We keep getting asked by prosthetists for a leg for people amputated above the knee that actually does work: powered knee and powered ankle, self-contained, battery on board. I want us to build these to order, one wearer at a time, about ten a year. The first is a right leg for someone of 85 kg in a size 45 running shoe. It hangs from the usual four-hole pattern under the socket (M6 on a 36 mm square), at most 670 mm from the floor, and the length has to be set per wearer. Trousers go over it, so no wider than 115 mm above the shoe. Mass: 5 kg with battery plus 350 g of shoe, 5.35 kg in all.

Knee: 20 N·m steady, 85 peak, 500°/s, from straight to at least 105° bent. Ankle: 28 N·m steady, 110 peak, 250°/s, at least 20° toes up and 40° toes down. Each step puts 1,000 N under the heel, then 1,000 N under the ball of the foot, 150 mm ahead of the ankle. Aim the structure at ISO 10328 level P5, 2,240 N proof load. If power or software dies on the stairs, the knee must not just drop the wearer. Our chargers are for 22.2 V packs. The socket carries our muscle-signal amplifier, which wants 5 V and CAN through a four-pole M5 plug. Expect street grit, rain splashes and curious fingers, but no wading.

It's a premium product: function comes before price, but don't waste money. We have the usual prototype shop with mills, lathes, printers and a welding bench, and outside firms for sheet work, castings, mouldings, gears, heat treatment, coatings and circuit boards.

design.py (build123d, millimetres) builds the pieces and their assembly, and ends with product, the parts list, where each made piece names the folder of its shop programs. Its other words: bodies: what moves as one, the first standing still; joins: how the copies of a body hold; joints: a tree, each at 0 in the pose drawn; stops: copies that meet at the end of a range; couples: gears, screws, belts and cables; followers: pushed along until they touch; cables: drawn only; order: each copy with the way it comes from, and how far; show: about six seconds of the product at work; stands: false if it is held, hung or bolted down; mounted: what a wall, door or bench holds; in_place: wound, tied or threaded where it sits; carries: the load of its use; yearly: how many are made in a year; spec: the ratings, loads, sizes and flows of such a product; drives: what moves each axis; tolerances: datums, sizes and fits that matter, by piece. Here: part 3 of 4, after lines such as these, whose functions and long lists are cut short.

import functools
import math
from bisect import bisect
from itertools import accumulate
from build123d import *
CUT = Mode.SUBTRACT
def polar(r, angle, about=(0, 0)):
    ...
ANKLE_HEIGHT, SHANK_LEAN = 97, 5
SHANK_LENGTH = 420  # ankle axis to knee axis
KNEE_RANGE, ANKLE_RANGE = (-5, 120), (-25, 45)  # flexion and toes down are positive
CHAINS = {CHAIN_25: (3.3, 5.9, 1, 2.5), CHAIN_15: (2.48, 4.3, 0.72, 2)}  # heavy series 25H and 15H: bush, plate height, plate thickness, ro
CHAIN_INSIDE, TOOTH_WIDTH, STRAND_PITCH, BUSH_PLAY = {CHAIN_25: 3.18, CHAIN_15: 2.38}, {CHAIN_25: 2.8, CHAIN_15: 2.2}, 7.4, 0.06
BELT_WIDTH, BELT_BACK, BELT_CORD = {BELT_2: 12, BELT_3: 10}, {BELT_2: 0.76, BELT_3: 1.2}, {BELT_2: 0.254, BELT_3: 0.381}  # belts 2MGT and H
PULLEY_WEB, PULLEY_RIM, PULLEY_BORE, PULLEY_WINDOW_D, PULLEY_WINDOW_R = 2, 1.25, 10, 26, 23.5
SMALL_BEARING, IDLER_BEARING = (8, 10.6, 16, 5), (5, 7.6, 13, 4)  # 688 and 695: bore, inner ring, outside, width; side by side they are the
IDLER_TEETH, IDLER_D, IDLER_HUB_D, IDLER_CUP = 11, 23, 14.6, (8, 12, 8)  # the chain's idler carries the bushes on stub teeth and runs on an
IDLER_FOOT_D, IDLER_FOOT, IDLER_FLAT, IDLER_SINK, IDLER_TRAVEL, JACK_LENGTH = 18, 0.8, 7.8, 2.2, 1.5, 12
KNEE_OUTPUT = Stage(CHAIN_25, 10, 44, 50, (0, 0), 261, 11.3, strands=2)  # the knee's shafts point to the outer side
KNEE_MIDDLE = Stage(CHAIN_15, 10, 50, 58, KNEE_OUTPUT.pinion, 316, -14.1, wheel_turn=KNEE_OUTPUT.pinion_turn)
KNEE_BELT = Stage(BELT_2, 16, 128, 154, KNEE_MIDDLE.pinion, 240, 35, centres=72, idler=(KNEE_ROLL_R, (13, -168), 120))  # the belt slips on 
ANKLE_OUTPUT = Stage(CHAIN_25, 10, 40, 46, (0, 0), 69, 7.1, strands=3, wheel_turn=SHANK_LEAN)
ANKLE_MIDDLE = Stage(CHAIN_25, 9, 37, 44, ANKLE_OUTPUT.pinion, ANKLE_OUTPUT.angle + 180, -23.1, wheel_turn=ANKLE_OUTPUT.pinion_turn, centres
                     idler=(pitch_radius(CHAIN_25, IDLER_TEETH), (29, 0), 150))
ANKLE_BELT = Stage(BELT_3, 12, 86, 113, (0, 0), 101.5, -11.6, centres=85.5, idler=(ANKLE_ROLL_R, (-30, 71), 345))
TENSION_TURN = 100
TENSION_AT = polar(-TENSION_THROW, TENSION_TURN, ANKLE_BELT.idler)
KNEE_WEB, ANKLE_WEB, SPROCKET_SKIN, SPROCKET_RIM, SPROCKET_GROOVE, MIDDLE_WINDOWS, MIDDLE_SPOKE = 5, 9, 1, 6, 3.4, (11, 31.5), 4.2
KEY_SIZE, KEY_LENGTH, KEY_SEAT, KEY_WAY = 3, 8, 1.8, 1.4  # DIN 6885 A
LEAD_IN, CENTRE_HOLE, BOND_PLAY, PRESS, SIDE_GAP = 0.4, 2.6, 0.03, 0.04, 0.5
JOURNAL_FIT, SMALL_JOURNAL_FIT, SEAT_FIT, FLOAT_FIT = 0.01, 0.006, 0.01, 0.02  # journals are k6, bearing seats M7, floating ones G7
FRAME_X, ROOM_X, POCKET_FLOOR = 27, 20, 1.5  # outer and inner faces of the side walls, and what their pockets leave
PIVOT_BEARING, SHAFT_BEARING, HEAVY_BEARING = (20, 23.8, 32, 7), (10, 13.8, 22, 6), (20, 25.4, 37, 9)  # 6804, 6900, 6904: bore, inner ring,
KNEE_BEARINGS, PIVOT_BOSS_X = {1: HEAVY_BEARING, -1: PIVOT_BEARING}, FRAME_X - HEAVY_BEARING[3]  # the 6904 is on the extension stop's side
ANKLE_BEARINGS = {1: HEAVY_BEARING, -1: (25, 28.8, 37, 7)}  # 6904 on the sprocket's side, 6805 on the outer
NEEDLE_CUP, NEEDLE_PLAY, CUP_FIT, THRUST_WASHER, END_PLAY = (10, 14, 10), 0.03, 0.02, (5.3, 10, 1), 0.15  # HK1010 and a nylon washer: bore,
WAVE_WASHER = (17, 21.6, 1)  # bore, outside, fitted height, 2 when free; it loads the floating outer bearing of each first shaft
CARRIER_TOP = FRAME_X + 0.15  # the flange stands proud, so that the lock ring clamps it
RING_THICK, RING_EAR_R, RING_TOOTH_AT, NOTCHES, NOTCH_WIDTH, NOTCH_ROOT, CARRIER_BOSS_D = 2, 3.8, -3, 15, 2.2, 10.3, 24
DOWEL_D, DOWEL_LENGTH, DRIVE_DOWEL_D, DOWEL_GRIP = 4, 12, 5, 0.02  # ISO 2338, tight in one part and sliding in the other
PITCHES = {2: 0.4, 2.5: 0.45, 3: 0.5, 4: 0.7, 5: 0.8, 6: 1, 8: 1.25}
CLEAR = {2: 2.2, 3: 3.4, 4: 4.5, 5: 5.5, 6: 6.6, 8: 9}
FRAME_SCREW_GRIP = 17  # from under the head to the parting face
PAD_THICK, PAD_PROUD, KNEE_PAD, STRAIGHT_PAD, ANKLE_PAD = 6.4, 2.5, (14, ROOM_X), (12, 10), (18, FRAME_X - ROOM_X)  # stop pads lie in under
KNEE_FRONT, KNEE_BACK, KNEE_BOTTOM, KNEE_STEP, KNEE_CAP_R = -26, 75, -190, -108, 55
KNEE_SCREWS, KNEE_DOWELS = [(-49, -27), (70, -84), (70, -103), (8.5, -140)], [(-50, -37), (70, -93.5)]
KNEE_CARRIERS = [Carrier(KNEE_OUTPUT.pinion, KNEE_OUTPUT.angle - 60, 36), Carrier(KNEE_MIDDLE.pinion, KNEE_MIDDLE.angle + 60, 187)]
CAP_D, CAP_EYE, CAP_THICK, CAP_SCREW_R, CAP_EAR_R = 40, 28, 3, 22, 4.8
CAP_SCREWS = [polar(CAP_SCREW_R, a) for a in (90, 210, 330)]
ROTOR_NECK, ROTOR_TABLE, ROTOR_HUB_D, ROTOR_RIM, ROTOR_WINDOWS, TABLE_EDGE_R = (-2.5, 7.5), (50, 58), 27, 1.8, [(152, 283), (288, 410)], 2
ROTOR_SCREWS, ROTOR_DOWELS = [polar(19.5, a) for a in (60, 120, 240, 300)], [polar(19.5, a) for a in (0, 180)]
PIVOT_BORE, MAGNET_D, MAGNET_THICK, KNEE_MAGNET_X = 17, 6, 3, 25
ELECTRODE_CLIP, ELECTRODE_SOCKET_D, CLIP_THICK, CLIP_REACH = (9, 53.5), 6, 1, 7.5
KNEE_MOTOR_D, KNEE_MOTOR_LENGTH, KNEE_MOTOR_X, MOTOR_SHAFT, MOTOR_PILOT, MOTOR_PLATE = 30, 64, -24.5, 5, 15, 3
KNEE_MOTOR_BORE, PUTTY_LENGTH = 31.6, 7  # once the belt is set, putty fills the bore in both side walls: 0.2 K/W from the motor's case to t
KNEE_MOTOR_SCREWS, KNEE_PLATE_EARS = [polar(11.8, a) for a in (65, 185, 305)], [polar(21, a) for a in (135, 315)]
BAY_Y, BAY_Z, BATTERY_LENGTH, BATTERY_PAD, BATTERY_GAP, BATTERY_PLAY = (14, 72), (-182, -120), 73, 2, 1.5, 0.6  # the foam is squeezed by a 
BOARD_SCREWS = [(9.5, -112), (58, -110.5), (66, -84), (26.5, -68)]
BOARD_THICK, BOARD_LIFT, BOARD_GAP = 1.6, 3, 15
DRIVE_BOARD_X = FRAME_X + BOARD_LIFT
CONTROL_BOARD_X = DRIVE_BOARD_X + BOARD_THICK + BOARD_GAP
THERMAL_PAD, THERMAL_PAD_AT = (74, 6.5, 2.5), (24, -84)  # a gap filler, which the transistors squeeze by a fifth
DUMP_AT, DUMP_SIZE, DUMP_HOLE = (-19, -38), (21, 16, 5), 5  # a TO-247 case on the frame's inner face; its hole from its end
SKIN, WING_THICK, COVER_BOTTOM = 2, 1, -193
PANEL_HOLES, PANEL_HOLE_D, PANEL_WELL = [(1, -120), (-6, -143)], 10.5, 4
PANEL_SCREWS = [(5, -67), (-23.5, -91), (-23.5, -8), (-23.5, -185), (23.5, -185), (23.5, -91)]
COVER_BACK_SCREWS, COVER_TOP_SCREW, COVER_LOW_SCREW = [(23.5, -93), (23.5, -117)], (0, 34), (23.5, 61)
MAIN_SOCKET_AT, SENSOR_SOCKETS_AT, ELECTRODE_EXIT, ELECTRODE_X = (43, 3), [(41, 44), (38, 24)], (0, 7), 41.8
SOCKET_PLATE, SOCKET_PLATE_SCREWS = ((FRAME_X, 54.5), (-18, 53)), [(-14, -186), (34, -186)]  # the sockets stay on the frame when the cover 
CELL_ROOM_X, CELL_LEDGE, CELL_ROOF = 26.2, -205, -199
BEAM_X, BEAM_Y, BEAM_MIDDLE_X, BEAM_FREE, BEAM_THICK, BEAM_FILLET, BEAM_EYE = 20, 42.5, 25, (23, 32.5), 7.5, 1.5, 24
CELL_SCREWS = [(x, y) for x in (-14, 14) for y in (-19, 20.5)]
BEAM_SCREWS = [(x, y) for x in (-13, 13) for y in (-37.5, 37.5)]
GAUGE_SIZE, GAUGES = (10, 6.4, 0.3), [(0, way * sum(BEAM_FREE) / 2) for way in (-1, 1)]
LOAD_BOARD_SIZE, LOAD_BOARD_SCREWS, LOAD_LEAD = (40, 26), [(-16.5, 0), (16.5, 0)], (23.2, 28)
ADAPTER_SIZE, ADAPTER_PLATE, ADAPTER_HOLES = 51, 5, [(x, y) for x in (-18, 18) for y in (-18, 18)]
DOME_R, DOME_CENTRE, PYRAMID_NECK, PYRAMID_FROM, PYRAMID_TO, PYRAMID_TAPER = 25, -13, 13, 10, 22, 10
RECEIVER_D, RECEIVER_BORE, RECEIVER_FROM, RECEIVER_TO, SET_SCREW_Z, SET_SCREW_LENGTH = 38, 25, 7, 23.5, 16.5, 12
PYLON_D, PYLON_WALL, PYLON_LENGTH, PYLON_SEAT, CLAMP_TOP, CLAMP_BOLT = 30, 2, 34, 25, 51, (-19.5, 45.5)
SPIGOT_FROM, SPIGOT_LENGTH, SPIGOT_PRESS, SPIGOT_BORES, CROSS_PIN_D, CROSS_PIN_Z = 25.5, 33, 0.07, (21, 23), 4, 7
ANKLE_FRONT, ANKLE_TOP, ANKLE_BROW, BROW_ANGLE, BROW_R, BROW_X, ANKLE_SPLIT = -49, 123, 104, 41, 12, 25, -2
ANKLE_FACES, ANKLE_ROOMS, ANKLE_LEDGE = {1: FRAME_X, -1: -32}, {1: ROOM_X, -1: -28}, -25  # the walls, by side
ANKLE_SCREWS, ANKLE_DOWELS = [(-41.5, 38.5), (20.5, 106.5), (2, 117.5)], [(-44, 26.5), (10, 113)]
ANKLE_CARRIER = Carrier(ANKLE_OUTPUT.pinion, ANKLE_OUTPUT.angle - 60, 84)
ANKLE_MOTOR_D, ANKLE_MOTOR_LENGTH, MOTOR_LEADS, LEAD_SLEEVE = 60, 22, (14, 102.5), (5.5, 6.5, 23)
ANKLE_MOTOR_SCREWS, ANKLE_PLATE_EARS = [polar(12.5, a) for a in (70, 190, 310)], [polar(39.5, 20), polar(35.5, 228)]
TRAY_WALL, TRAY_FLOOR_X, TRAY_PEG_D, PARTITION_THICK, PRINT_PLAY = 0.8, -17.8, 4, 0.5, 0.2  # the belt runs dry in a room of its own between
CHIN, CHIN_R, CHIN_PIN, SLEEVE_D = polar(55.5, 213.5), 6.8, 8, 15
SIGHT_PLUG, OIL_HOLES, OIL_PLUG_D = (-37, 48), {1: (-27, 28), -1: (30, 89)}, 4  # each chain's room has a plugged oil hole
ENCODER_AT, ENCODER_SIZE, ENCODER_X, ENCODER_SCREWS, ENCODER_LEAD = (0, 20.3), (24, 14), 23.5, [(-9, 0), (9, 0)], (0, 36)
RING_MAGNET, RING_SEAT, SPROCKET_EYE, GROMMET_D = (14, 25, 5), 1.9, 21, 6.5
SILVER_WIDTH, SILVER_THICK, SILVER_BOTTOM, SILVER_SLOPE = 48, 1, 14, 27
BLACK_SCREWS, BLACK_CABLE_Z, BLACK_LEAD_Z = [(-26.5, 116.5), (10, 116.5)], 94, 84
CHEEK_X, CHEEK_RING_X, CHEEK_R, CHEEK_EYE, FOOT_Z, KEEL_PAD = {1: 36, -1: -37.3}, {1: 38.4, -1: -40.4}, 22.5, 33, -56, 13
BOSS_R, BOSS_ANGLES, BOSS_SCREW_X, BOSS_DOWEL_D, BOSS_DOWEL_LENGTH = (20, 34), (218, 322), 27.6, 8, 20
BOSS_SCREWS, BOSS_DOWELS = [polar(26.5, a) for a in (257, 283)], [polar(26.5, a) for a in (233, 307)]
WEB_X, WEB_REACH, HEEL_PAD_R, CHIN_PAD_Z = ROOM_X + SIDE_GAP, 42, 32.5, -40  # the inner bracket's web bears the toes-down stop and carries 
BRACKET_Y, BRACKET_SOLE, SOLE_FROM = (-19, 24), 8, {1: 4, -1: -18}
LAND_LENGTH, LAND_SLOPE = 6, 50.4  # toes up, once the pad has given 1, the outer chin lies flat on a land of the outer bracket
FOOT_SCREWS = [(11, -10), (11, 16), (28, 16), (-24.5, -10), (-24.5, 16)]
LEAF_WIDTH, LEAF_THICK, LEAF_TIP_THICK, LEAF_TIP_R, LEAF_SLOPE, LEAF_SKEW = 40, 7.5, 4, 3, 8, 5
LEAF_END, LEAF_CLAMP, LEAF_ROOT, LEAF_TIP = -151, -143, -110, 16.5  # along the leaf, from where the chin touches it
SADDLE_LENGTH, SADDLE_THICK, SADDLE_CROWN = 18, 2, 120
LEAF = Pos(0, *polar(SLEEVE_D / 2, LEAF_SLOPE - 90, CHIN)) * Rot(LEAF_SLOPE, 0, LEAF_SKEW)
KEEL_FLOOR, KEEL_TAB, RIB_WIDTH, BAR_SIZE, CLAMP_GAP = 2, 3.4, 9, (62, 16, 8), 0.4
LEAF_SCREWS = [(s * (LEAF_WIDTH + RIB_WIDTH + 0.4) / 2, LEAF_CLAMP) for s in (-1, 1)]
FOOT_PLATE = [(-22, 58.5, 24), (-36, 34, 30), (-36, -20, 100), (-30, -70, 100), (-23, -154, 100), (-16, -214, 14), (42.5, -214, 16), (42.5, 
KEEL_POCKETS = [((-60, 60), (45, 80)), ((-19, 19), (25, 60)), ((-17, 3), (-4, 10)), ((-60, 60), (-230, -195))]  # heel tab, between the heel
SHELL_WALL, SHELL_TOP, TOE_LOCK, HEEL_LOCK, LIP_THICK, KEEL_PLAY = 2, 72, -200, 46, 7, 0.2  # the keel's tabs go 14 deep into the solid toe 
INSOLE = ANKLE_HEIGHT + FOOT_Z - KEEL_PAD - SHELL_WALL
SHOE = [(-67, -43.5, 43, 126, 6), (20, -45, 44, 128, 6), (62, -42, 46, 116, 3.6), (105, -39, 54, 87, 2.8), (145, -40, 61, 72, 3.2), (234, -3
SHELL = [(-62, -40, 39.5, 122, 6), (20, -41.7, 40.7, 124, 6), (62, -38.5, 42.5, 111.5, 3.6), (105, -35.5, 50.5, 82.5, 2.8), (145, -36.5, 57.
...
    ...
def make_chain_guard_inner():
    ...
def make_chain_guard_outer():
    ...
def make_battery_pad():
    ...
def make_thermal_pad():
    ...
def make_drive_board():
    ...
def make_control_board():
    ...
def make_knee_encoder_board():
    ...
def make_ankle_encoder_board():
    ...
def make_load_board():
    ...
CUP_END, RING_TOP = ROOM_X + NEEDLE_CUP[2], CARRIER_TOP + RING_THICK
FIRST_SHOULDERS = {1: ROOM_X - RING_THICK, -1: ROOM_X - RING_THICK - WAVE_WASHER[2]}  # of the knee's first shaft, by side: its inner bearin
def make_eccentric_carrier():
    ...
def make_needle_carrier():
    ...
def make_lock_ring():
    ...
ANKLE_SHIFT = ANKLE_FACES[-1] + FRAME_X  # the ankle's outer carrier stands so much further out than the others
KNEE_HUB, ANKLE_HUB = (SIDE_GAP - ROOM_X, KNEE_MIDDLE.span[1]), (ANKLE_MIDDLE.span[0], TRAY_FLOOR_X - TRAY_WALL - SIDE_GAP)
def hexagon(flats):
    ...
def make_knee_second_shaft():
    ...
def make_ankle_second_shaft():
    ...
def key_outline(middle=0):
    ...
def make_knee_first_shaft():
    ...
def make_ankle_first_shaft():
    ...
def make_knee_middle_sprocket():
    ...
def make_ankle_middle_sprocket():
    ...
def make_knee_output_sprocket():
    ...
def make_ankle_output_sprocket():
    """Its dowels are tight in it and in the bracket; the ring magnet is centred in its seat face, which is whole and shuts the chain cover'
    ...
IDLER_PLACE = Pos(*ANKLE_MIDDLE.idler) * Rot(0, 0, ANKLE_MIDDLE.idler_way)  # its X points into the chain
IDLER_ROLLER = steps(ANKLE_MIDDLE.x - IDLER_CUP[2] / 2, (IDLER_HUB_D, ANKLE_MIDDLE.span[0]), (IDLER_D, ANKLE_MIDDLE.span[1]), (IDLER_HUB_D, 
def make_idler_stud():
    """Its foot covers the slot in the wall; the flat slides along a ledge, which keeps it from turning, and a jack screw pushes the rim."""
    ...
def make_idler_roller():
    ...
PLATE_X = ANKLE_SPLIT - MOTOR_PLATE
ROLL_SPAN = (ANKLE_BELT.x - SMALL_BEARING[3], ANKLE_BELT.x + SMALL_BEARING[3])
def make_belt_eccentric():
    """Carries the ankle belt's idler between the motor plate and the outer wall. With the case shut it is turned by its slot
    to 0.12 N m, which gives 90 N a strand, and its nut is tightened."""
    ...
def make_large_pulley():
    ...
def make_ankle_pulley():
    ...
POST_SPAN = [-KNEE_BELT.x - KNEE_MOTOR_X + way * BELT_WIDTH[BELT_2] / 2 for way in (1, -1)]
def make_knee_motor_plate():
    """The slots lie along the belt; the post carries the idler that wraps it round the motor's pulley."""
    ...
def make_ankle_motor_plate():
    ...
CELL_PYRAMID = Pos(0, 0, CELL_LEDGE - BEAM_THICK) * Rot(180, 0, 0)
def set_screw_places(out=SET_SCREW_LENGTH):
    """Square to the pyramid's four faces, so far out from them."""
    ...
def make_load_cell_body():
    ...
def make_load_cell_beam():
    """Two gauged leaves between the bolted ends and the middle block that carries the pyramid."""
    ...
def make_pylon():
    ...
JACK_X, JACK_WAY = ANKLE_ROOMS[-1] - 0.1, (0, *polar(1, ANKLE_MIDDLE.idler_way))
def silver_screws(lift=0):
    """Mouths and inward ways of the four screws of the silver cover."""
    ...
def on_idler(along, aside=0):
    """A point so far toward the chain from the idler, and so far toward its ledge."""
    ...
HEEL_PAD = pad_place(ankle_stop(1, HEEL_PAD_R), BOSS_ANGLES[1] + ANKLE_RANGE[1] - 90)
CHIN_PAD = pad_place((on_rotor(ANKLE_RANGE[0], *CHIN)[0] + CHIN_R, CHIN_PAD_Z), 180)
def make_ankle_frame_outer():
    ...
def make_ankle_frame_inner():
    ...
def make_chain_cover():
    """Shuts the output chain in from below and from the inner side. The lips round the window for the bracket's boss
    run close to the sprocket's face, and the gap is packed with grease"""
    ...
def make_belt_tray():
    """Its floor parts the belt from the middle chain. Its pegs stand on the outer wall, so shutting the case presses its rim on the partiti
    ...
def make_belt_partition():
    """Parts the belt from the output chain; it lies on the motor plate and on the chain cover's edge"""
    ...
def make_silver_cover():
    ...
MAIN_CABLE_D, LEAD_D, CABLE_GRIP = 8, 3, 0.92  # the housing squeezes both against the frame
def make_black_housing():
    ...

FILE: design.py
# ======== Foot

def foot_bracket(side):
    """A cheek round the bearing, on a sole. The inner one has the sprocket's boss, and a web under it against the chain's overhung pull."""
    inner, (front, back), (_, _, seat, width) = ANKLE_FACES[side] + side * SIDE_GAP, BRACKET_Y, ANKLE_BEARINGS[side]
    with BuildPart() as bracket:
        along_x(wrap((0, 0, CHEEK_R), *[polar(BOSS_R[1], BOSS_ANGLES[0])] * (side > 0), (front, FOOT_Z), (back, FOOT_Z)), inner, CHEEK_X[side])
        along_x(disc(2 * CHEEK_R - 1), inner, CHEEK_RING_X[side])
        along_x(oblong(BRACKET_Y, (FOOT_Z, FOOT_Z + BRACKET_SOLE)), SOLE_FROM[side], inner)
        if side > 0:
            boss = ANKLE_OUTPUT.span[1]
            along_x(sector(BOSS_R, BOSS_ANGLES), boss, inner)
            along_x(outline((front, -22), (front, FOOT_Z), (back, FOOT_Z), polar(WEB_REACH, BOSS_ANGLES[1]), polar(BOSS_R[1] - 4, BOSS_ANGLES[1])), WEB_X, inner)
            along_x(CHIN_PAD * pad_outline(ANKLE_PAD), SOLE_FROM[side], inner, CUT)
            holes_x(BOSS_SCREWS, CLEAR[5], CHEEK_X[side], boss)
            holes_x(BOSS_SCREWS, 9, CHEEK_X[side], BOSS_SCREW_X)
            seat_x(BOSS_DOWELS, BOSS_DOWEL_D - DOWEL_GRIP, boss, CHEEK_X[side])
        else:
            edge = (front, FOOT_Z + BRACKET_SOLE)
            nose = polar(-LAND_LENGTH, LAND_SLOPE, edge)
            along_x(outline(edge, nose, (nose[0], FOOT_Z), (front, FOOT_Z)), -ROOM_X, inner)
        seat_x([(0, 0)], seat - SEAT_FIT, inner, inner + side * width)
        holes_x([(0, 0)], CHEEK_EYE, inner, CHEEK_RING_X[side])
        for mouth, way, d, depth, blind in sole_holes(side):
            holes([mouth], way, d, depth, tapped=blind)
    return bracket.part


def sole_holes(side):
    return [((x, y, FOOT_Z), (0, 0, 1), 6, BRACKET_SOLE + (x > WEB_X), x > WEB_X) for x, y in FOOT_SCREWS if x * side > 0]


def make_foot_bracket_inner():
    return foot_bracket(1)


def make_foot_bracket_outer():
    return foot_bracket(-1)

def foot_keel():
    """A plate with a tab at each end for the shell, and a channel under the spring."""
    sole, skew = FOOT_Z - KEEL_PAD, Pos(0, LEAF.position.Y) * Rot(0, 0, LEAF_SKEW)
    with BuildPart() as keel:
        along_z(outline(*FOOT_PLATE), sole, FOOT_Z)
        along_z(skew * oblong((-LEAF_WIDTH / 2 - 0.5, LEAF_WIDTH / 2 + 0.5), (LEAF_ROOT + SADDLE_LENGTH / 2 + 2.5, LEAF_TIP + 7), 6.5), sole + KEEL_FLOOR, FOOT_Z, CUT)
        along_z(skew * oblong((-19, 19), (LEAF_CLAMP + 6, LEAF_ROOT - SADDLE_LENGTH / 2 + 1), 6.5), sole + KEEL_FLOOR, FOOT_Z, CUT)
        for pocket in KEEL_POCKETS:
            along_z(oblong(*pocket, 6.5), sole + KEEL_TAB, FOOT_Z, CUT)
        holes_z(FOOT_SCREWS, CLEAR[6], sole, FOOT_Z, sink=countersink(6))
    return keel.part


LEAF_SEATS = [(oblong((-40, 40), (LEAF_END - 8, LEAF_ROOT + 4)), -CLAMP_GAP),
              *[(oblong((-LEAF_WIDTH / 2 - 0.2, LEAF_WIDTH / 2 + 0.2), (start, LEAF_ROOT + 40), 6), level)
                for start, level in ((LEAF_END - 8, -LEAF_THICK), (LEAF_ROOT - SADDLE_LENGTH / 2 - 6.5, -LEAF_THICK - SADDLE_THICK))]]
LEAF_THREADS = [(tuple((LEAF * Pos(*at, -CLAMP_GAP)).position), tuple(-Plane(LEAF).z_dir), 5, 12, False) for at in LEAF_SCREWS]


def make_foot_plate():
    keel = foot_keel()
    with BuildPart() as plate:
        add(keel)
        for seat, level in LEAF_SEATS:
            extrude(LEAF * Pos(0, 0, level) * seat, 20, mode=CUT)
        for mouth, way, d, depth, _ in LEAF_THREADS:
            holes([mouth], way, d, depth)
    return plate.part


def make_spring_leaf():
    """The tip is cut parallel to the ankle's axis; its round corners clear the keel's channel."""
    half, lean = LEAF_WIDTH / 2, LEAF_WIDTH / 2 * math.tan(math.radians(LEAF_SKEW))
    with BuildPart() as leaf:
        along_x(outline((LEAF_END, 0), (LEAF_END, -LEAF_THICK), (LEAF_ROOT + 5, -LEAF_THICK), (LEAF_TIP + lean, -LEAF_TIP_THICK), (LEAF_TIP + lean, 0)), -half, half)
        along_z(outline((-half, LEAF_END), (half, LEAF_END), (half, LEAF_TIP - lean, LEAF_TIP_R), (-half, LEAF_TIP + lean, LEAF_TIP_R)), -LEAF_THICK, 0, Mode.INTERSECT)
    return leaf.part


def make_leaf_saddle():
    """Its crown is z = 0."""
    with BuildPart() as saddle:
        along_x(centred(SADDLE_LENGTH, 2 * SADDLE_THICK) & disc(2 * SADDLE_CROWN, (0, -SADDLE_CROWN)), -LEAF_WIDTH / 2, LEAF_WIDTH / 2)
    return saddle.part


def make_backing_plate():
    length, width, thick = BAR_SIZE
    with BuildPart() as bar:
        along_z(centred(length, width, 6, (0, LEAF_CLAMP)), 0, thick)
        holes_z(LEAF_SCREWS, CLEAR[5], thick, 0, sink=countersink(5))
    return bar.part


CONTACT_SLEEVE = steps(0.3 - ROOM_X, (SLEEVE_D, ROOM_X - 0.3))


def make_contact_sleeve():
    with BuildPart() as sleeve:
        turned(solid_of(CONTACT_SLEEVE, CHIN_PIN + 0.1))
    return sleeve.part


def make_foot_shell():
    floor = INSOLE + SHELL_WALL
    with BuildPart() as room:
        add(last(SHELL, floor, **SHELL_ENDS, wall=SHELL_WALL))
        along_x(oblong((HEEL_LOCK, 70), (0, floor + KEEL_TAB + LIP_THICK)), -70, 70, CUT)
        along_x(oblong((-240, TOE_LOCK), (0, SHELL_TOP)), -70, 70, CUT)
    with BuildPart() as shell:
        add(last(SHELL, INSOLE, **SHELL_ENDS))
        along_x(outline((-72, 150), (-72, SHELL_TOP + 12, 15), (-20, SHELL_TOP, 40), (80, SHELL_TOP), (80, 150)), -60, 60, CUT)
        add(room.part, mode=CUT)
        along_z(wrap(*[(x, y, r + KEEL_PLAY) for x, y, r in corners(*FOOT_PLATE)]), floor, floor + KEEL_TAB, CUT)
    return shell.part


# ======== The shoe, bought

@functools.cache
def shoe_last(wall=0, floor=INSOLE):
    return last(SHOE, floor, **SHOE_ENDS, wall=wall)


def instep_x(y):
    """The last curves toward the big toe."""
    return -0.09 * y - 2


def sole_body():
    rims = [Wire([Edge.make_spline([Vector(x * f, (y + 86) * (1 + (f - 1) / 3) - 86, z) for x, y in SOLE_PLAN], periodic=True)]) for z, f in ((-1, 0.98), (14, 1.03), (52, 0.97))]
    return Solid.make_loft(rims)


def above_tread(lift):
    return outline(*[(p[0], p[1] + lift, *p[2:]) for p in TREAD], (TREAD[-1][0], 90), (TREAD[0][0], 90))


def above_sole():
    ends = [SOLE_TOP[-1], (SOLE_TOP[-1][0], 160), (SOLE_TOP[0][0], 160), SOLE_TOP[0]]
    return Face(Wire([Edge.make_spline([Vector(p) for p in SOLE_TOP]), *(Edge.make_line(a, b) for a, b in zip(ends, ends[1:]))]))


def make_shoe_midsole():
    with BuildPart() as sole:
        add(sole_body())
        along_x(above_tread(OUTSOLE), -70, 70, Mode.INTERSECT)
        along_x(above_sole(), -70, 70, CUT)
        add(shoe_last(), mode=CUT)
    return sole.part


def make_shoe_outsole():
    with BuildPart() as sole:
        add(sole_body())
        along_x(above_tread(0) - above_tread(OUTSOLE), -70, 70, Mode.INTERSECT)
        for y in (-150, -132, -114, -96, 14, 32):
            along_x(disc(5, (y, 0)), -70, 70, CUT)
    return sole.part


def above_heel_collar():
    x, fall = COLLAR_FALL
    return Solid.extrude(Plane.YZ.offset(-70) * outline(*HEEL_COLLAR), (140, 0, 0)).rotate(Axis((x, 0, HEEL_COLLAR[2][1]), (0, 1, 0)), -fall)


def make_shoe_upper():
    with BuildPart() as upper:
        add(shoe_last())
        add(shoe_last(SHOE_WALL, INSOLE - 0.5), mode=CUT)
        along_x(outline(*COLLAR), -60, 60, CUT)
        add(above_heel_collar(), mode=CUT)
    return upper.part


def make_shoe_cage():
    """The sewn-on straps: heel counter, side bars and eyestays."""
    windows = [[(-140, 40, 2), (-108, 40, 2), (-136, 54, 2)], [(-132, 59, 2), (-103, 45, 2), (-103, 74, 2)], [(-95, 42, 2), (-66, 47, 2), (-95, 57, 2)],
               [(-95, 63, 1), (-58, 50, 1), (-46, 53, 1), (-95, 71, 1)], [(-93, 77, 1), (-38, 57, 1), (-28, 61, 1), (-82, 85, 1)], [(-18, 54, 2), (26, 52, 2), (14, 74, 2), (-18, 70, 2)]]
    with BuildPart() as cage:
        add(shoe_last(-1.2, INSOLE + 0.5))
        along_x((above_sole() & outline((-152, 20), (80, 20), (80, 150), (-120, 150), (-146, 62, 20))) - outline(*COLLAR) - [outline(*w) for w in windows], -70, 70, Mode.INTERSECT)
        along_z(outline(*[(instep_x(y) + x, y) for x, y in ((-17, -160), (17, -160), (29, -60), (-29, -60))]), 40, 160, CUT)
        add(above_heel_collar(), mode=CUT)
        add(shoe_last(), mode=CUT)
    return cage.part


def make_shoe_toe_cap():
    with BuildPart() as cap:
        add(shoe_last(-2.5, INSOLE + 0.5))
        along_y(outline((-4, 30), (44, 30), (31, 53, 8), (7, 53, 8)), -260, -200, Mode.INTERSECT)
        along_x(above_sole(), -70, 70, Mode.INTERSECT)
        add(shoe_last(), mode=CUT)
    return cap.part


def make_shoe_tongue():
    with BuildPart() as tongue:
        for y, z, wide, thick, slope in TONGUE:
            with BuildSketch(Plane((instep_x(y), y, z), (1, 0, 0), (0, *polar(1, slope)))):
                Ellipse(wide, thick)
        loft()
        add(shoe_last(), mode=CUT)
    return tongue.solids().sort_by(SortBy.VOLUME)[-1]


# ======== Bought parts

def screw(kind, d, length):
    """ISO 4762, 7380, 10642 or 4026, with its hexagon socket."""
    r, tip = d / 2, 0.12 * d
    head = {4762: {2: 3.8, 3: 5.5, 4: 7, 5: 8.5}.get(d), 7380: 1.9 * d, 10642: countersink(d), 4026: d}[kind] / 2
    top = {4762: d, 7380: 0.55 * d}.get(kind, 0)
    crown = {4762: [(r, 0), (head, 0), (head, 0.9 * d), (0.9 * head, d)], 7380: [(r, 0), (head, 0), (head, 0.15 * top), (0.9 * head, 0.42 * top), (0.68 * head, 0.78 * top), (0.45 * head, top)],
             10642: [(r, r - head), (head, 0)], 4026: [(r, 0)]}[kind]
    key = ({2: 1.5, 3: 2.5, 4: 3, 5: 4} if kind == 4762 else {3: 1.5, 4: 2, 8: 4} if kind == 4026 else {3: 2, 4: 2.5, 5: 3, 6: 4, 8: 5})[d]
    with BuildPart() as part:
        turned([(0, -length), (r - tip, -length), (r, tip - length), *crown, (0, top)])
        along_z(hexagon(key), top, top - 0.42 * d, CUT)
    return part.part


def ring(bore, outside, length):
    with BuildPart() as part:
        turned([(bore / 2, 0), (outside / 2, 0), (outside / 2, length), (bore / 2, length)])
    return part.part


def bearing_rings(bore, inner, outside, width):
    return ring(bore, inner, width), ring(inner + 0.5, outside, width)


def dowel(d, length):
    with BuildPart() as pin:
        turned(solid_of(steps(0, (d, length))))
    return pin.part


def thin_nut(d, flats, thick):
    with BuildPart() as nut:
        along_z(hexagon(flats) - disc(d), 0, thick)
    return nut.part


def make_key():
    with BuildPart() as key:
        along_x(key_outline(), PULLEY_BORE / 2 - KEY_SEAT, PULLEY_BORE / 2 - KEY_SEAT + KEY_SIZE)
    return key.part


def chain(stage):
    """Inner and outer plates on their bushes, as one loop about z = 0."""
    (bush, height, thick, _), inside, strands = CHAINS[stage.pitch], CHAIN_INSIDE[stage.pitch], stage.strands
    pins = [stage.pin(k) for k in range(stage.pitches)]
    plates, reach = [], strands[-1] + inside / 2 + 2 * thick
    for k, (a, b) in enumerate(zip(pins, pins[1:] + pins[:1])):
        way, middle = math.degrees(math.atan2(b[1] - a[1], b[0] - a[0])), ((a[0] + b[0]) / 2, (a[1] + b[1]) / 2)
        rim = [p for eye, w in ((a, way), (b, way + 180)) for p in (*(polar(height / 2, w + t, eye) for t in (65, 180, 295)), polar(0.38 * height, w - 90, middle))]
        link = Face(Wire([Edge.make_three_point_arc(rim[i], rim[i + 1], rim[(i + 2) % 8]) for i in range(0, 8, 2)]))
        near = inside / 2 + thick * (k % 2)
        plates += [Solid.extrude(Pos(0, 0, z + s * near) * link, (0, 0, s * (thick - 0.05))) for z in strands for s in (-1, 1)]
    with BuildPart() as loop:
        add([Solid.make_cylinder(bush / 2, 2 * reach + 0.8, Plane((*p, -reach - 0.4))) for p in pins] + plates, clean=False)
    return loop.part


def belt(stage):
    """The belt's back; its teeth are left off"""
    loop, half = lambda grow: wrap(*[(u, v, r - BELT_CORD[stage.pitch] + grow) for u, v, r in stage.circles]), BELT_WIDTH[stage.pitch] / 2
    with BuildPart() as band:
        along_z(loop(BELT_BACK[stage.pitch]) - loop(0), -half, half)
    return band.part


def motor_pulley(stage):
    tip, half = pulley_tip(stage.pitch, stage.small), BELT_WIDTH[stage.pitch] / 2 + 0.2
    with BuildPart() as pulley:
        along_z(belt_teeth(stage.pitch, stage.small), -half, half)
        for side in (-1, 1):
            along_z(disc(2 * tip + 3), side * half, side * (half + 0.5))
        holes_z([(0, 0)], MOTOR_SHAFT + BOND_PLAY, -half - 1, half + 1)
    return pulley.part


def make_knee_stator():
    """The mounting face is z = 0, and the shaft points to -Z."""
    with BuildPart() as stator:
        turned(solid_of(steps(-2, (MOTOR_PILOT - 0.1, 0), (KNEE_MOTOR_D, KNEE_MOTOR_LENGTH))))
        holes_z([(0, 0)], MOTOR_SHAFT + 0.1, -2, KNEE_MOTOR_LENGTH - 3)
        holes_z([(0, 0)], 15, 8, KNEE_MOTOR_LENGTH - 10)
        holes_z(KNEE_MOTOR_SCREWS, 3, 0, 6)
    return stator.part


def make_knee_motor_rotor():
    with BuildPart() as rotor:
        turned(solid_of(steps(-17, (MOTOR_SHAFT, 8.1), (14, KNEE_MOTOR_LENGTH - 10.1), (MOTOR_SHAFT, KNEE_MOTOR_LENGTH - 4))))
    return rotor.part


def make_ankle_stator():
    with BuildPart() as stator:
        turned(solid_of(steps(-2, (MOTOR_PILOT - 0.1, 0), (ANKLE_MOTOR_D, 4), (51, ANKLE_MOTOR_LENGTH - 2.1)), MOTOR_SHAFT + 0.1))
        holes_z(ANKLE_MOTOR_SCREWS, 3, 0, 6)
    return stator.part


def make_ankle_motor_rotor():
    r, R, top = MOTOR_SHAFT / 2, ANKLE_MOTOR_D / 2 - 0.5, ANKLE_MOTOR_LENGTH
    with BuildPart() as bell:
        turned([(0, -15), (r, -15), (r, top - 2), (26, top - 2), (26, 5), (R, 5), (R, top - 1), (R - 1, top), (0, top)])
        holes_z([polar(17, 60 * k) for k in range(6)], 9, top - 2, top)
    return bell.part


def bay_outline(play):
    return centred(BAY_Y[1] - BAY_Y[0] - 2 * play, BAY_Z[1] - BAY_Z[0] - 2 * play, 5 - play)


def make_battery_sleeve():
    with BuildPart() as sleeve:
        along_z(bay_outline(0.1) - bay_outline(BATTERY_PLAY), 0, ROOM_X + FRAME_X)
    return sleeve.part


def make_grommet():
    with BuildPart() as grommet:
        turned(solid_of(steps(ENCODER_X, (GROMMET_D, FRAME_X), (GROMMET_D + 2.5, FRAME_X + 1)), LEAD_D))
    return grommet.part


def make_battery():
    with BuildPart() as pack:
        along_z(bay_outline(BATTERY_PLAY), 0, BATTERY_LENGTH)
        fillet(pack.faces().filter_by(Plane.XY).edges(), 2)
    return pack.part


def pyramid_on(base):
    grow = (PYRAMID_TO - PYRAMID_FROM) * math.tan(math.radians(PYRAMID_TAPER))
    with Locations((0, 0, DOME_CENTRE)):
        Sphere(DOME_R)
    split(bisect_by=Plane.XY.offset(ADAPTER_PLATE))
    along_z(base, 0, ADAPTER_PLATE)
    loft([Pos(0, 0, z) * centred(w, w, 1.5) for z, w in ((PYRAMID_FROM, PYRAMID_NECK), (PYRAMID_TO, PYRAMID_NECK + 2 * grow))])


def make_four_hole_pyramid():
    with BuildPart() as adapter:
        pyramid_on(centred(ADAPTER_SIZE, ADAPTER_SIZE, 7.5))
        holes_z(ADAPTER_HOLES, CLEAR[6], ADAPTER_PLATE, 0, sink=countersink(6))
    return adapter.part


def make_strain_gauge():
    with BuildPart() as gauge:
        along_z(centred(*GAUGE_SIZE[:2]), 0, GAUGE_SIZE[2])
    return gauge.part


def make_dump_resistor():
    length, width, thick = DUMP_SIZE
    with BuildPart() as resistor:
        along_z(oblong((DUMP_HOLE - length, DUMP_HOLE), (-width / 2, width / 2), 0.5) - disc(3.6), 0, thick)
    return resistor.part


def make_cable_clip():
    """Its foot lies on z = 0, and its eye runs along X."""
    r = ELECTRODE_SOCKET_D / 2 + CLIP_THICK
    with BuildPart() as clip:
        along_x(oblong((-3.5, CLIP_REACH), (0, CLIP_THICK)) + disc(2 * r, (CLIP_REACH, r)), -4, 4)
        holes_x([(CLIP_REACH, r)], ELECTRODE_SOCKET_D, -4, 4)
        holes_z([(0, 0)], CLEAR[3], 0, CLIP_THICK)
    return clip.part


def receiver_under(top):
    """The ring that sits on a pyramid's dome, and the half section that stands on it."""
    r = RECEIVER_D / 2
    turned([(RECEIVER_BORE / 2, RECEIVER_FROM), (r - 2, RECEIVER_FROM), (r, RECEIVER_FROM + 2), (r, RECEIVER_TO - 3), *top, (RECEIVER_BORE / 2, RECEIVER_TO)])
    with Locations((0, 0, DOME_CENTRE)):
        Sphere(DOME_R, mode=CUT)
    with Locations(*set_screw_places(8)):
        Cylinder(4, 14, mode=CUT)


def make_socket_adapter():
    top = RECEIVER_TO + ADAPTER_PLATE
    with BuildPart() as adapter:
        receiver_under([(RECEIVER_D / 2 - 1, RECEIVER_TO)])
        along_z(centred(ADAPTER_SIZE, ADAPTER_SIZE, 7.5) - disc(RECEIVER_BORE), RECEIVER_TO, top)
        holes_z(ADAPTER_HOLES, CLEAR[6], RECEIVER_TO, top, sink=countersink(6))
    return adapter.part


def make_tube_adapter():
    r, spigot, end, (near, far) = PYLON_D / 2, (PYLON_D + SPIGOT_PRESS) / 2 - PYLON_WALL, SPIGOT_FROM + SPIGOT_LENGTH, SPIGOT_BORES
    with BuildPart() as adapter:
        receiver_under([(r, SPIGOT_FROM), (spigot, SPIGOT_FROM), (spigot, end - 1), (spigot - LEAD_IN, end), (far / 2, end), (near / 2, SPIGOT_FROM + 10), (near / 2, RECEIVER_TO)])
        holes_x([(0, SPIGOT_FROM + PYLON_LENGTH - CROSS_PIN_Z)], CROSS_PIN_D - DOWEL_GRIP, -r, r)
    return adapter.part


def make_tube_clamp():
    r = PYLON_D / 2
    with BuildPart() as clamp:
        receiver_under([(r + 2, PYLON_SEAT), (r + 2, CLAMP_TOP - 1), (r + 1, CLAMP_TOP), (RECEIVER_BORE / 2, CLAMP_TOP)])
        along_x(slot(CLAMP_BOLT, (-r, CLAMP_BOLT[1]), 9.5), -9, 7)
        holes_z([(0, 0)], PYLON_D, CLAMP_TOP, PYLON_SEAT, sink=PYLON_D + 1)
        along_x(oblong((-30, -10), (PYLON_SEAT + 1, CLAMP_TOP)), -0.75, 0.75, CUT)
        holes_x([CLAMP_BOLT], CLEAR[5], 0, 7)
        holes_x([CLAMP_BOLT], 9, 7, 20)
        holes_x([CLAMP_BOLT], 5, 0, -12)
    return clamp.part


def fitting(*lengths, start, bore=0, depth=0):
    """A round electrical fitting; the panel's face is z = 0."""
    with BuildPart() as part:
        turned(solid_of(steps(start, *lengths)))
        if bore:
            holes_z([(0, 0)], bore, lengths[-1][1], lengths[-1][1] - depth)
    return part.part


# ======== Assembly

FOOT = Pos(0, 0, ANKLE_HEIGHT)
ANKLE = FOOT * Rot(-SHANK_LEAN, 0, 0)
KNEE = ANKLE * Pos(0, 0, SHANK_LENGTH)
TOP_PYRAMID, MID_PYRAMID, LOW_PYRAMID = KNEE * Pos(0, 0, ROTOR_TABLE[1]), KNEE * CELL_PYRAMID, ANKLE * Pos(0, 0, ANKLE_TOP)
FLIP, SIDES = Rot(180, 0, 0), (1, -1)


def across(x, at=(0, 0), side=1, turn=0):
    """Stands a piece at x on a point of the side outline, its Z toward that side, its X turned from +Y."""
    return Plane((x, *at), (0, *polar(1, turn)), (side, 0, 0)).location


def facing(at, way):
    return Plane(at, z_dir=way).location


CARRIERS = [*[(KNEE * Pos(-side * sunk, 0, 0), carrier, side) for carrier, sunk in zip(KNEE_CARRIERS, (0, RING_THICK)) for side in SIDES],
            (ANKLE, ANKLE_CARRIER, 1), (ANKLE * Pos(ANKLE_SHIFT, 0, 0), ANKLE_CARRIER, -1)]
NEEDLE_CARRIERS, BALL_CARRIERS = CARRIERS[:2] + CARRIERS[4:], CARRIERS[2:4]
KNEE_SECOND, KNEE_FIRST = (KNEE * across(0, s.pinion, -1, s.pinion_turn) for s in (KNEE_OUTPUT, KNEE_MIDDLE))
ANKLE_SECOND, ANKLE_FIRST = ANKLE * across(0, ANKLE_OUTPUT.pinion, 1, ANKLE_OUTPUT.pinion_turn), ANKLE * across(0, turn=ANKLE_MIDDLE.pinion_turn)
KNEE_MOTOR, ANKLE_MOTOR = KNEE * across(KNEE_MOTOR_X, KNEE_BELT.pinion), ANKLE * across(ANKLE_SPLIT, ANKLE_BELT.pinion)
BAY = (sum(BAY_Y) / 2, sum(BAY_Z) / 2)
STOP_BEARING, CHAIN_BEARING = (KNEE * across(s * (FRAME_X - KNEE_BEARINGS[s][3]), side=s) for s in SIDES)
MAIN_BEARING, SIDE_BEARING = (ANKLE * across(ANKLE_FACES[s] + s * SIDE_GAP, side=s) for s in SIDES)
SHAFT_BEARINGS = [*[KNEE * across(s * FIRST_SHOULDERS[s], KNEE_MIDDLE.pinion, s) for s in SIDES], ANKLE * across(ANKLE_ROOMS[-1], side=-1)]
SMALL_BEARINGS = [ANKLE * across(ROOM_X), *[ANKLE * across(x, ANKLE_BELT.idler) for x in (ROLL_SPAN[0], ANKLE_BELT.x)]]
IDLER_BEARINGS = [KNEE_MOTOR * Pos(*KNEE_POST, POST_SPAN[0] - k * IDLER_BEARING[3]) for k in (1, 2, 3)]
CLIP = KNEE * Pos(*CLIP_THREAD[0]) * Rot(90, 0, 0)
PANEL_WELLS = [KNEE * Pos(x, KNEE_FRONT - SKIN + PANEL_WELL, z) * Rot(90, 0, 0) for x, z in PANEL_HOLES]
MAIN_SOCKET, *SENSOR_SOCKETS = (KNEE * Pos(*at, COVER_BOTTOM) * FLIP for at in (MAIN_SOCKET_AT, *SENSOR_SOCKETS_AT))
ANKLE_ENCODER, BEAM = ANKLE * across(ROOM_X, ENCODER_AT, -1, 180), KNEE * Pos(0, 0, CELL_LEDGE)

if __name__ == "__main__":
    pivot_inner, pivot_outer = bearing_rings(*PIVOT_BEARING)
    shaft_inner, shaft_outer = bearing_rings(*SHAFT_BEARING)
    small_inner, small_outer = bearing_rings(*SMALL_BEARING)
    idler_inner, idler_outer = bearing_rings(*IDLER_BEARING)
    (main_inner, main_outer), (side_inner, side_outer) = (bearing_rings(*ANKLE_BEARINGS[s]) for s in SIDES)
    screw, dowel, ring, thin_nut, fitting = map(functools.cache, (screw, dowel, ring, thin_nut, fitting))
    ball_carrier, needle_carrier, cap, ankle_pad, key = make_eccentric_carrier(), make_needle_carrier(), make_bearing_cap(), make_ankle_stop_pad(), make_key()
    lock_ring, gauge, pyramid, battery_pad, grommet = make_lock_ring(), make_strain_gauge(), make_four_hole_pyramid(), make_battery_pad(), make_grommet()
    assembly = Compound(children=[
        TOP_PYRAMID * make_socket_adapter(),  # Socket adapter-1
        *[place * pyramid for place in (TOP_PYRAMID, LOW_PYRAMID, MID_PYRAMID)],  # Pyramid
        *[place * Pos(*at, ADAPTER_PLATE) * screw(10642, 6, 12) for place in (TOP_PYRAMID, LOW_PYRAMID, MID_PYRAMID) for at in ADAPTER_HOLES],  # Pyramid screw
        *[place * at * screw(4026, 8, SET_SCREW_LENGTH) for place in (TOP_PYRAMID, MID_PYRAMID, LOW_PYRAMID) for at in set_screw_places()],  # Set screw
        KNEE * make_knee_rotor(),  # Knee rotor-1
        KNEE * across(0) * make_knee_pivot(),  # Knee pivot-1
        KNEE * across(0) * make_magnet_holder(),  # Magnet holder-1
        KNEE * across(KNEE_MAGNET_X) * ring(0, MAGNET_D, MAGNET_THICK),  # Angle magnet-1
        KNEE * across(-KNEE_OUTPUT.span[0], side=-1) * make_knee_output_sprocket(),  # Knee output sprocket-1
        *[KNEE * across(-KNEE_OUTPUT.span[0] - KNEE_WEB, at, -1) * screw(4762, 5, 16) for at in ROTOR_SCREWS],  # Rotor screw
        *[KNEE * across(-KNEE_OUTPUT.span[0] - KNEE_WEB, at) * dowel(DRIVE_DOWEL_D, 16) for at in ROTOR_DOWELS],  # Drive dowel
        CLIP * make_cable_clip(),  # Cable clip-1
        CLIP * Pos(0, 0, CLIP_THICK) * screw(7380, 3, 6),  # Clip screw-1
        CLIP * across(0, (CLIP_REACH, ELECTRODE_SOCKET_D / 2 + CLIP_THICK), -1) * fitting((4.5, -7), (ELECTRODE_SOCKET_D, 14), start=-12, bore=4.2, depth=5),  # Electrode plug-1
        KNEE * make_knee_frame_inner(),  # Knee frame inner-1
        KNEE * make_knee_frame_outer(),  # Knee frame outer-1
        *[KNEE * across(-DOWEL_LENGTH / 2, at) * dowel(DOWEL_D, DOWEL_LENGTH) for at in KNEE_DOWELS],  # Frame dowel
        *[KNEE * across(-FRAME_SCREW_GRIP, at, -1) * screw(4762, 4, 25) for at in KNEE_SCREWS],  # Frame screw
        CHAIN_BEARING * pivot_inner,  # Pivot bearing inner-1
        CHAIN_BEARING * pivot_outer,  # Pivot bearing outer-1
        *[KNEE * across(x) * cap for x in (FRAME_X, -FRAME_X - CAP_THICK)],  # Bearing cap
        *[KNEE * across(s * (FRAME_X + CAP_THICK + BOARD_THICK * (s > 0)), at, s) * screw(7380, 3, 10) for s in SIDES for at in CAP_SCREWS],  # Cap screw
        *[module * across(0, c.centre, s, c.throw) * ball_carrier for module, c, s in BALL_CARRIERS],  # Eccentric carrier
        *[module * across(0, c.centre, s, c.throw) * needle_carrier for module, c, s in NEEDLE_CARRIERS],  # Needle carrier
        *[module * across(min(s * CARRIER_TOP, s * RING_TOP), c.centre, turn=c.ring_turn) * lock_ring for module, c, s in CARRIERS],  # Lock ring
        *[module * across(s * RING_TOP, at, s) * screw(7380, 3, 8) for module, c, s in CARRIERS for at in c.screws],  # Carrier screw
        *[module * across(s * ROOM_X, c.shaft, s) * ring(*NEEDLE_CUP) for module, c, s in NEEDLE_CARRIERS],  # Needle bearing
        *[module * across(s * CUP_END, c.shaft, s) * ring(*THRUST_WASHER) for module, c, s in NEEDLE_CARRIERS],  # Thrust washer
        *[place * shaft_inner for place in SHAFT_BEARINGS],  # Shaft bearing inner
        *[place * shaft_outer for place in SHAFT_BEARINGS],  # Shaft bearing outer
        *[place * Pos(0, 0, SHAFT_BEARING[3]) * ring(*WAVE_WASHER) for place in SHAFT_BEARINGS[1:]],  # Wave washer
        KNEE_SECOND * make_knee_second_shaft(),  # Knee second shaft-1
        KNEE_SECOND * Pos(0, 0, KNEE_HUB[1]) * FLIP * make_knee_middle_sprocket(),  # Knee middle sprocket-1
        KNEE_FIRST * make_knee_first_shaft(),  # Knee first shaft-1
        KNEE_FIRST * Pos(0, 0, KNEE_BELT.span[1]) * FLIP * make_large_pulley(),  # Large pulley-1
        ANKLE_FIRST * Pos(0, 0, ANKLE_BELT.span[0]) * make_ankle_pulley(),  # Ankle pulley-1
        *[place * Pos(0, 0, stage.x) * key for place, stage in ((KNEE_FIRST, KNEE_BELT), (ANKLE_FIRST, ANKLE_BELT))],  # Key
        KNEE * across(-KNEE_OUTPUT.x) * chain(KNEE_OUTPUT),  # Knee output chain-1
        KNEE * across(-KNEE_MIDDLE.x) * chain(KNEE_MIDDLE),  # Knee middle chain-1
        KNEE * across(-KNEE_BELT.x) * belt(KNEE_BELT),  # Knee belt-1
        KNEE * across(-KNEE_BELT.x, KNEE_BELT.pinion) * motor_pulley(KNEE_BELT),  # Knee motor pulley-1

        KNEE_MOTOR * make_knee_stator(),  # Knee motor stator-1
        KNEE_MOTOR * make_knee_motor_rotor(),  # Knee motor rotor-1
        KNEE_MOTOR * make_knee_motor_plate(),  # Knee motor plate-1
        *[place * idler_inner for place in IDLER_BEARINGS],  # Idler bearing inner
        *[place * idler_outer for place in IDLER_BEARINGS],  # Idler bearing outer
        *[KNEE * across(x, KNEE_BELT.pinion) * ring(KNEE_MOTOR_D, KNEE_MOTOR_BORE, PUTTY_LENGTH) for x in (FRAME_X - PUTTY_LENGTH, KNEE_MOTOR_X)],  # Motor putty
        *[motor * Pos(*at, -MOTOR_PLATE) * FLIP * screw(10642, 3, 8) for motor, spots in ((KNEE_MOTOR, KNEE_MOTOR_SCREWS), (ANKLE_MOTOR, ANKLE_MOTOR_SCREWS)) for at in spots],  # Motor screw
        *[motor * Pos(*at, -MOTOR_PLATE) * FLIP * screw(7380, 3, 8) for motor, spots in ((KNEE_MOTOR, KNEE_PLATE_EARS), (ANKLE_MOTOR, ANKLE_PLATE_EARS)) for at in spots],  # Tension screw
        KNEE * across(PIVOT_BOSS_X - STRAIGHT_PAD[1]) * EXTENSION_PAD * make_extension_pad(),  # Extension pad-1
        KNEE * across(-ROOM_X) * FLEXION_PAD * make_knee_stop_pad(),  # Knee stop pad-1
        KNEE * across(BATTERY_GAP - ROOM_X, BAY) * make_battery(),  # Battery-1
        KNEE * across(BATTERY_GAP - ROOM_X, BAY) * make_battery_sleeve(),  # Battery sleeve-1
        *[KNEE * across(x - ROOM_X, BAY) * battery_pad for x in (0, 2 * BATTERY_GAP + BATTERY_LENGTH - BATTERY_PAD)],  # Battery pad
        KNEE * across(FRAME_X, THERMAL_PAD_AT) * make_thermal_pad(),  # Thermal pad-1
        KNEE * across(DRIVE_BOARD_X) * make_drive_board(),  # Drive board-1
        KNEE * across(CONTROL_BOARD_X) * make_control_board(),  # Control board-1
        *[KNEE * across(FRAME_X, at) * ring(3.2, 6, BOARD_LIFT) for at in BOARD_SCREWS],  # Short spacer
        *[KNEE * across(DRIVE_BOARD_X + BOARD_THICK, at) * ring(3.2, 6, BOARD_GAP) for at in BOARD_SCREWS],  # Long spacer
        *[KNEE * across(CONTROL_BOARD_X + BOARD_THICK, at) * screw(7380, 3, 25) for at in BOARD_SCREWS],  # Board screw
        KNEE * across(FRAME_X + CAP_THICK) * make_knee_encoder_board(),  # Knee encoder board-1
        KNEE * across(FRAME_X, DUMP_AT) * make_dump_resistor(),  # Dump resistor-1
        KNEE * across(FRAME_X + DUMP_SIZE[2], DUMP_AT) * screw(7380, 3, 10),  # Cap screw-7
        KNEE * make_front_panel(),  # Front panel-1
        *[KNEE * facing((x, (-KNEE_CAP_R if z > KNEE_STEP else KNEE_FRONT) - SKIN, z), (0, -1, 0)) * screw(7380, 3, 6) for x, z in PANEL_SCREWS],  # Panel screw
        PANEL_WELLS[0] * fitting((6.5, -8), (8, 0), (10, 1.5), (6, 3), start=-13),  # Switch-1
        PANEL_WELLS[1] * fitting((6.5, -8), (8, 0), (10, 2), start=-13, bore=5.6, depth=9),  # Charge socket-1
        *[place * Pos(0, 0, -SKIN) * FLIP * thin_nut(8, 13, 4) for place in PANEL_WELLS + SENSOR_SOCKETS],  # Panel nut
        KNEE * make_inner_cover(),  # Inner cover-1
        KNEE * make_outer_cover(),  # Outer cover-1
        KNEE * make_wing_plate(),  # Wing plate-1
        KNEE * Rot(-KNEE_RANGE[1], 0, 0) * make_chain_guard_inner(),  # Chain guard inner-1
        KNEE * Rot(-KNEE_RANGE[1], 0, 0) * make_chain_guard_outer(),  # Chain guard outer-1
        *[KNEE * facing((s * x, KNEE_BACK + SKIN, z), (0, 1, 0)) * screw(7380, 3, 6) for s in SIDES for x, z in COVER_BACK_SCREWS],  # Cover screw
        *[KNEE * across(s * (FRAME_X + SKIN), COVER_TOP_SCREW, s) * screw(7380, 3, 6) for s in SIDES],  # Cover screw
        *[KNEE * Pos(s * COVER_LOW_SCREW[0], COVER_LOW_SCREW[1], KNEE_BOTTOM - SKIN) * FLIP * screw(7380, 3, 6) for s in SIDES],  # Cover screw
        KNEE * make_socket_plate(),  # Socket plate-1
        *[KNEE * across(FRAME_X + SKIN, at) * screw(7380, 3, 6) for at in SOCKET_PLATE_SCREWS],  # Cover screw
        MAIN_SOCKET * fitting((16, 0), (19, 3), (17, 12), (12, 20), start=-9),  # Main connector-1
        MAIN_SOCKET * Pos(0, 0, -SKIN) * FLIP * thin_nut(16, 19, 3),  # Connector nut-1
        *[place * fitting((8, 0), (11, 2), (10, 10), start=-6.5) for place in SENSOR_SOCKETS],  # Sensor socket
        *[place * fitting((9, 20), (6, 26), start=10) for place in SENSOR_SOCKETS],  # Sensor plug
        KNEE * make_load_cell_body(),  # Load cell body-1
        *[KNEE * Pos(*at, CELL_ROOF) * FLIP * screw(4762, 5, 16) for at in CELL_SCREWS],  # Cell screw
        BEAM * make_load_cell_beam(),  # Load cell beam-1
        *[BEAM * Pos(*at, -BEAM_FILLET) * gauge for at in GAUGES],  # Strain gauge
        BEAM * make_load_board(),  # Load board-1
        *[BEAM * Pos(*at, BOARD_THICK) * screw(4762, 2, 5) for at in LOAD_BOARD_SCREWS],  # Load board screw
        *[BEAM * Pos(*at, -BEAM_THICK) * FLIP * screw(4762, 5, 16) for at in BEAM_SCREWS],  # Cell screw
        MID_PYRAMID * make_tube_adapter(),  # Tube adapter-1
        LOW_PYRAMID * Pos(0, 0, PYLON_SEAT) * make_pylon(),  # Pylon-1
        LOW_PYRAMID * across(0.1 - PYLON_D / 2, (0, PYLON_SEAT + CROSS_PIN_Z)) * dowel(CROSS_PIN_D, PYLON_D - 0.2),  # Cross pin-1
        LOW_PYRAMID * make_tube_clamp(),  # Tube clamp-1
        LOW_PYRAMID * across(7, CLAMP_BOLT) * screw(4762, 5, 16),  # Clamp bolt-1
        ANKLE * make_ankle_frame_inner(),  # Ankle frame inner-1
        ANKLE * make_ankle_frame_outer(),  # Ankle frame outer-1
        *[ANKLE * across(ANKLE_SPLIT - DOWEL_LENGTH / 2, at) * dowel(DOWEL_D, DOWEL_LENGTH) for at in ANKLE_DOWELS],  # Frame dowel
        *[ANKLE * across(ANKLE_SPLIT - FRAME_SCREW_GRIP, at, -1) * screw(4762, 4, 25) for at in ANKLE_SCREWS],  # Frame screw
        *[place * main_inner for place in (MAIN_BEARING, STOP_BEARING)],  # Main bearing inner
        *[place * main_outer for place in (MAIN_BEARING, STOP_BEARING)],  # Main bearing outer
        SIDE_BEARING * side_inner,  # Side bearing inner-1
        SIDE_BEARING * side_outer,  # Side bearing outer-1
        *[place * small_inner for place in SMALL_BEARINGS],  # Small bearing inner
        *[place * small_outer for place in SMALL_BEARINGS],  # Small bearing outer
        ANKLE_SECOND * make_ankle_second_shaft(),  # Ankle second shaft-1
        ANKLE_SECOND * Pos(0, 0, ANKLE_HUB[0]) * make_ankle_middle_sprocket(),  # Ankle middle sprocket-1
        ANKLE_FIRST * make_ankle_first_shaft(),  # Ankle first shaft-1
        ANKLE * across(ANKLE_OUTPUT.x) * chain(ANKLE_OUTPUT),  # Ankle output chain-1
        ANKLE * across(ANKLE_MIDDLE.x) * chain(ANKLE_MIDDLE),  # Ankle middle chain-1
        ANKLE * across(0) * IDLER_PLACE * make_idler_stud(),  # Idler stud-1
        ANKLE * across(0, ANKLE_MIDDLE.idler, turn=ANKLE_MIDDLE.idler_turn) * make_idler_roller(),  # Idler roller-1
        ANKLE * across(IDLER_ROLLER[0][1], ANKLE_MIDDLE.idler) * ring(*IDLER_CUP),  # Idler needle bearing-1
        ANKLE * across(ANKLE_FACES[-1] + IDLER_SINK, ANKLE_MIDDLE.idler, -1) * screw(7380, 4, 8),  # Idler screw-1
        ANKLE * facing((JACK_X, *on_idler(-IDLER_FOOT_D / 2 - JACK_LENGTH)), JACK_WAY) * FLIP * screw(4026, 3, JACK_LENGTH),  # Jack screw-1
        ANKLE * across(0, TENSION_AT, turn=TENSION_TURN) * make_belt_eccentric(),  # Belt eccentric-1
        ANKLE * across(ANKLE_FACES[-1], TENSION_AT, -1) * thin_nut(5, 8, 2.5),  # Eccentric nut-1
        ANKLE * make_belt_tray(),  # Belt tray-1
        ANKLE * across(PLATE_X - PARTITION_THICK) * make_belt_partition(),  # Belt partition-1
        ANKLE * make_chain_cover(),  # Chain cover-1
        ANKLE * across(ANKLE_BELT.x) * belt(ANKLE_BELT),  # Ankle belt-1
        ANKLE * across(ANKLE_BELT.x, ANKLE_BELT.pinion) * motor_pulley(ANKLE_BELT),  # Ankle motor pulley-1
        ANKLE_MOTOR * make_ankle_stator(),  # Ankle motor stator-1
        ANKLE_MOTOR * make_ankle_motor_rotor(),  # Ankle motor rotor-1
        ANKLE_MOTOR * make_ankle_motor_plate(),  # Ankle motor plate-1
        ANKLE_ENCODER * make_ankle_encoder_board(),  # Ankle encoder board-1
        *[ANKLE_ENCODER * Pos(*at, 1) * screw(4762, 2, 4) for at in ENCODER_SCREWS],  # Encoder screw
        *[place * grommet for place in (ANKLE * across(0, ENCODER_LEAD), KNEE * across(ELECTRODE_X - FRAME_X, ELECTRODE_EXIT))],  # Grommet
        ANKLE * across(FRAME_X, MOTOR_LEADS, -1) * ring(*LEAD_SLEEVE),  # Lead sleeve-1
        ANKLE * across(-27.5, CHIN) * dowel(CHIN_PIN, 55),  # Chin pin-1
        ANKLE * across(0, CHIN) * make_contact_sleeve(),  # Contact sleeve-1
        ANKLE * across(FRAME_X, SIGHT_PLUG) * screw(7380, 8, 6),  # Sight plug-1
        *[ANKLE * across(x, OIL_HOLES[s], s) * screw(4026, OIL_PLUG_D, 4) for s, x in ANKLE_FACES.items()],  # Oil plug
        *[place * ankle_pad for place in (FOOT * across(ROOM_X + SIDE_GAP) * CHIN_PAD, ANKLE * across(ROOM_X) * HEEL_PAD)],  # Ankle stop pad
        ANKLE * make_silver_cover(),  # Silver cover-1
        *[ANKLE * facing(mouth, way) * FLIP * screw(7380, 3, 5) for mouth, way in silver_screws(SILVER_THICK)],  # Silver cover screw
        ANKLE * make_black_housing(),  # Black housing-1
        *[ANKLE * across(FRAME_X + SKIN, at) * screw(7380, 3, 6) for at in BLACK_SCREWS],  # Housing screw
        FOOT * across(ANKLE_OUTPUT.span[1], side=-1) * make_ankle_output_sprocket(),  # Ankle output sprocket-1
        FOOT * across(ANKLE_OUTPUT.span[1] - RING_SEAT) * ring(*RING_MAGNET),  # Ring magnet-1
        FOOT * make_foot_bracket_inner(),  # Foot bracket inner-1
        FOOT * make_foot_bracket_outer(),  # Foot bracket outer-1
        *[FOOT * across(BOSS_SCREW_X, at) * screw(4762, 5, 20) for at in BOSS_SCREWS],  # Sprocket screw
        *[FOOT * across(ANKLE_OUTPUT.span[1] - ANKLE_WEB, at) * dowel(BOSS_DOWEL_D, BOSS_DOWEL_LENGTH) for at in BOSS_DOWELS],  # Sprocket dowel
        FOOT * make_foot_plate(),  # Foot plate-1
        *[FOOT * Pos(*at, FOOT_Z - KEEL_PAD) * FLIP * screw(10642, 6, 20) for at in FOOT_SCREWS],  # Foot screw
        FOOT * LEAF * make_spring_leaf(),  # Spring leaf-1
        FOOT * LEAF * Pos(0, LEAF_ROOT, -LEAF_THICK) * make_leaf_saddle(),  # Leaf saddle-1
        FOOT * LEAF * make_backing_plate(),  # Backing plate-1
        *[FOOT * LEAF * Pos(*at, BAR_SIZE[2]) * screw(10642, 5, 16) for at in LEAF_SCREWS],  # Leaf screw
        Location() * make_foot_shell(),  # Foot shell-1
        Location() * make_shoe_outsole(),  # Shoe outsole-1
        Location() * make_shoe_midsole(),  # Shoe midsole-1
        Location() * make_shoe_upper(),  # Shoe upper-1
        Location() * make_shoe_cage(),  # Shoe cage-1
        Location() * make_shoe_toe_cap(),  # Shoe toe cap-1
        Location() * make_shoe_tongue(),  # Shoe tongue-1
    ])


def copies(name, *numbers):
    return [f"{name}-{k}" for k in numbers]


def run(name, first, final):
    return copies(name, *range(first, final + 1))


def spot(place, x, y, z):
    return [round(v, 3) for v in (place * Pos(x, y, z)).position]


def way(place, x, y, z):
    return [round(v, 5) for v in (place * Pos(x, y, z)).position - place.position]


def made(material, finish, *names, **more):
    return {name: {"folder": name.lower().replace(" ", "_"), "material": material, "finish": finish, **more} for name in names}


def unit(what, material, finish, grams, *threads):
    return {"bought": what, "material": material, "finish": finish, "grams": grams, **({"threads": list(threads)} if threads else {})}


def thread(d, start, end, male=False, pitch=None):
    return {"male": male, "d": d, "pitch": pitch or PITCHES[d], "from": list(start), "to": list(end)}


def put(names, direction=None, travel=70):
    return {"put": [names] if isinstance(names, str) else names, **({"from": direction, "travel": travel} if direction else {})}


def group(name, direction, *steps_, travel=80):
    return [{"group": name, "steps": list(steps_)}, put("@" + name, direction, travel)]


def wound(name):
    return {"put": [name], "in_place": "wound"}


def set_screws(place, first):
    return [put(f"Set screw-{first + k}", way(place * at, 0, 0, 1), 14) for k, at in enumerate(set_screw_places())]


def bearing(kind, k):
    return [f"{kind} bearing inner-{k}", f"{kind} bearing outer-{k}"]
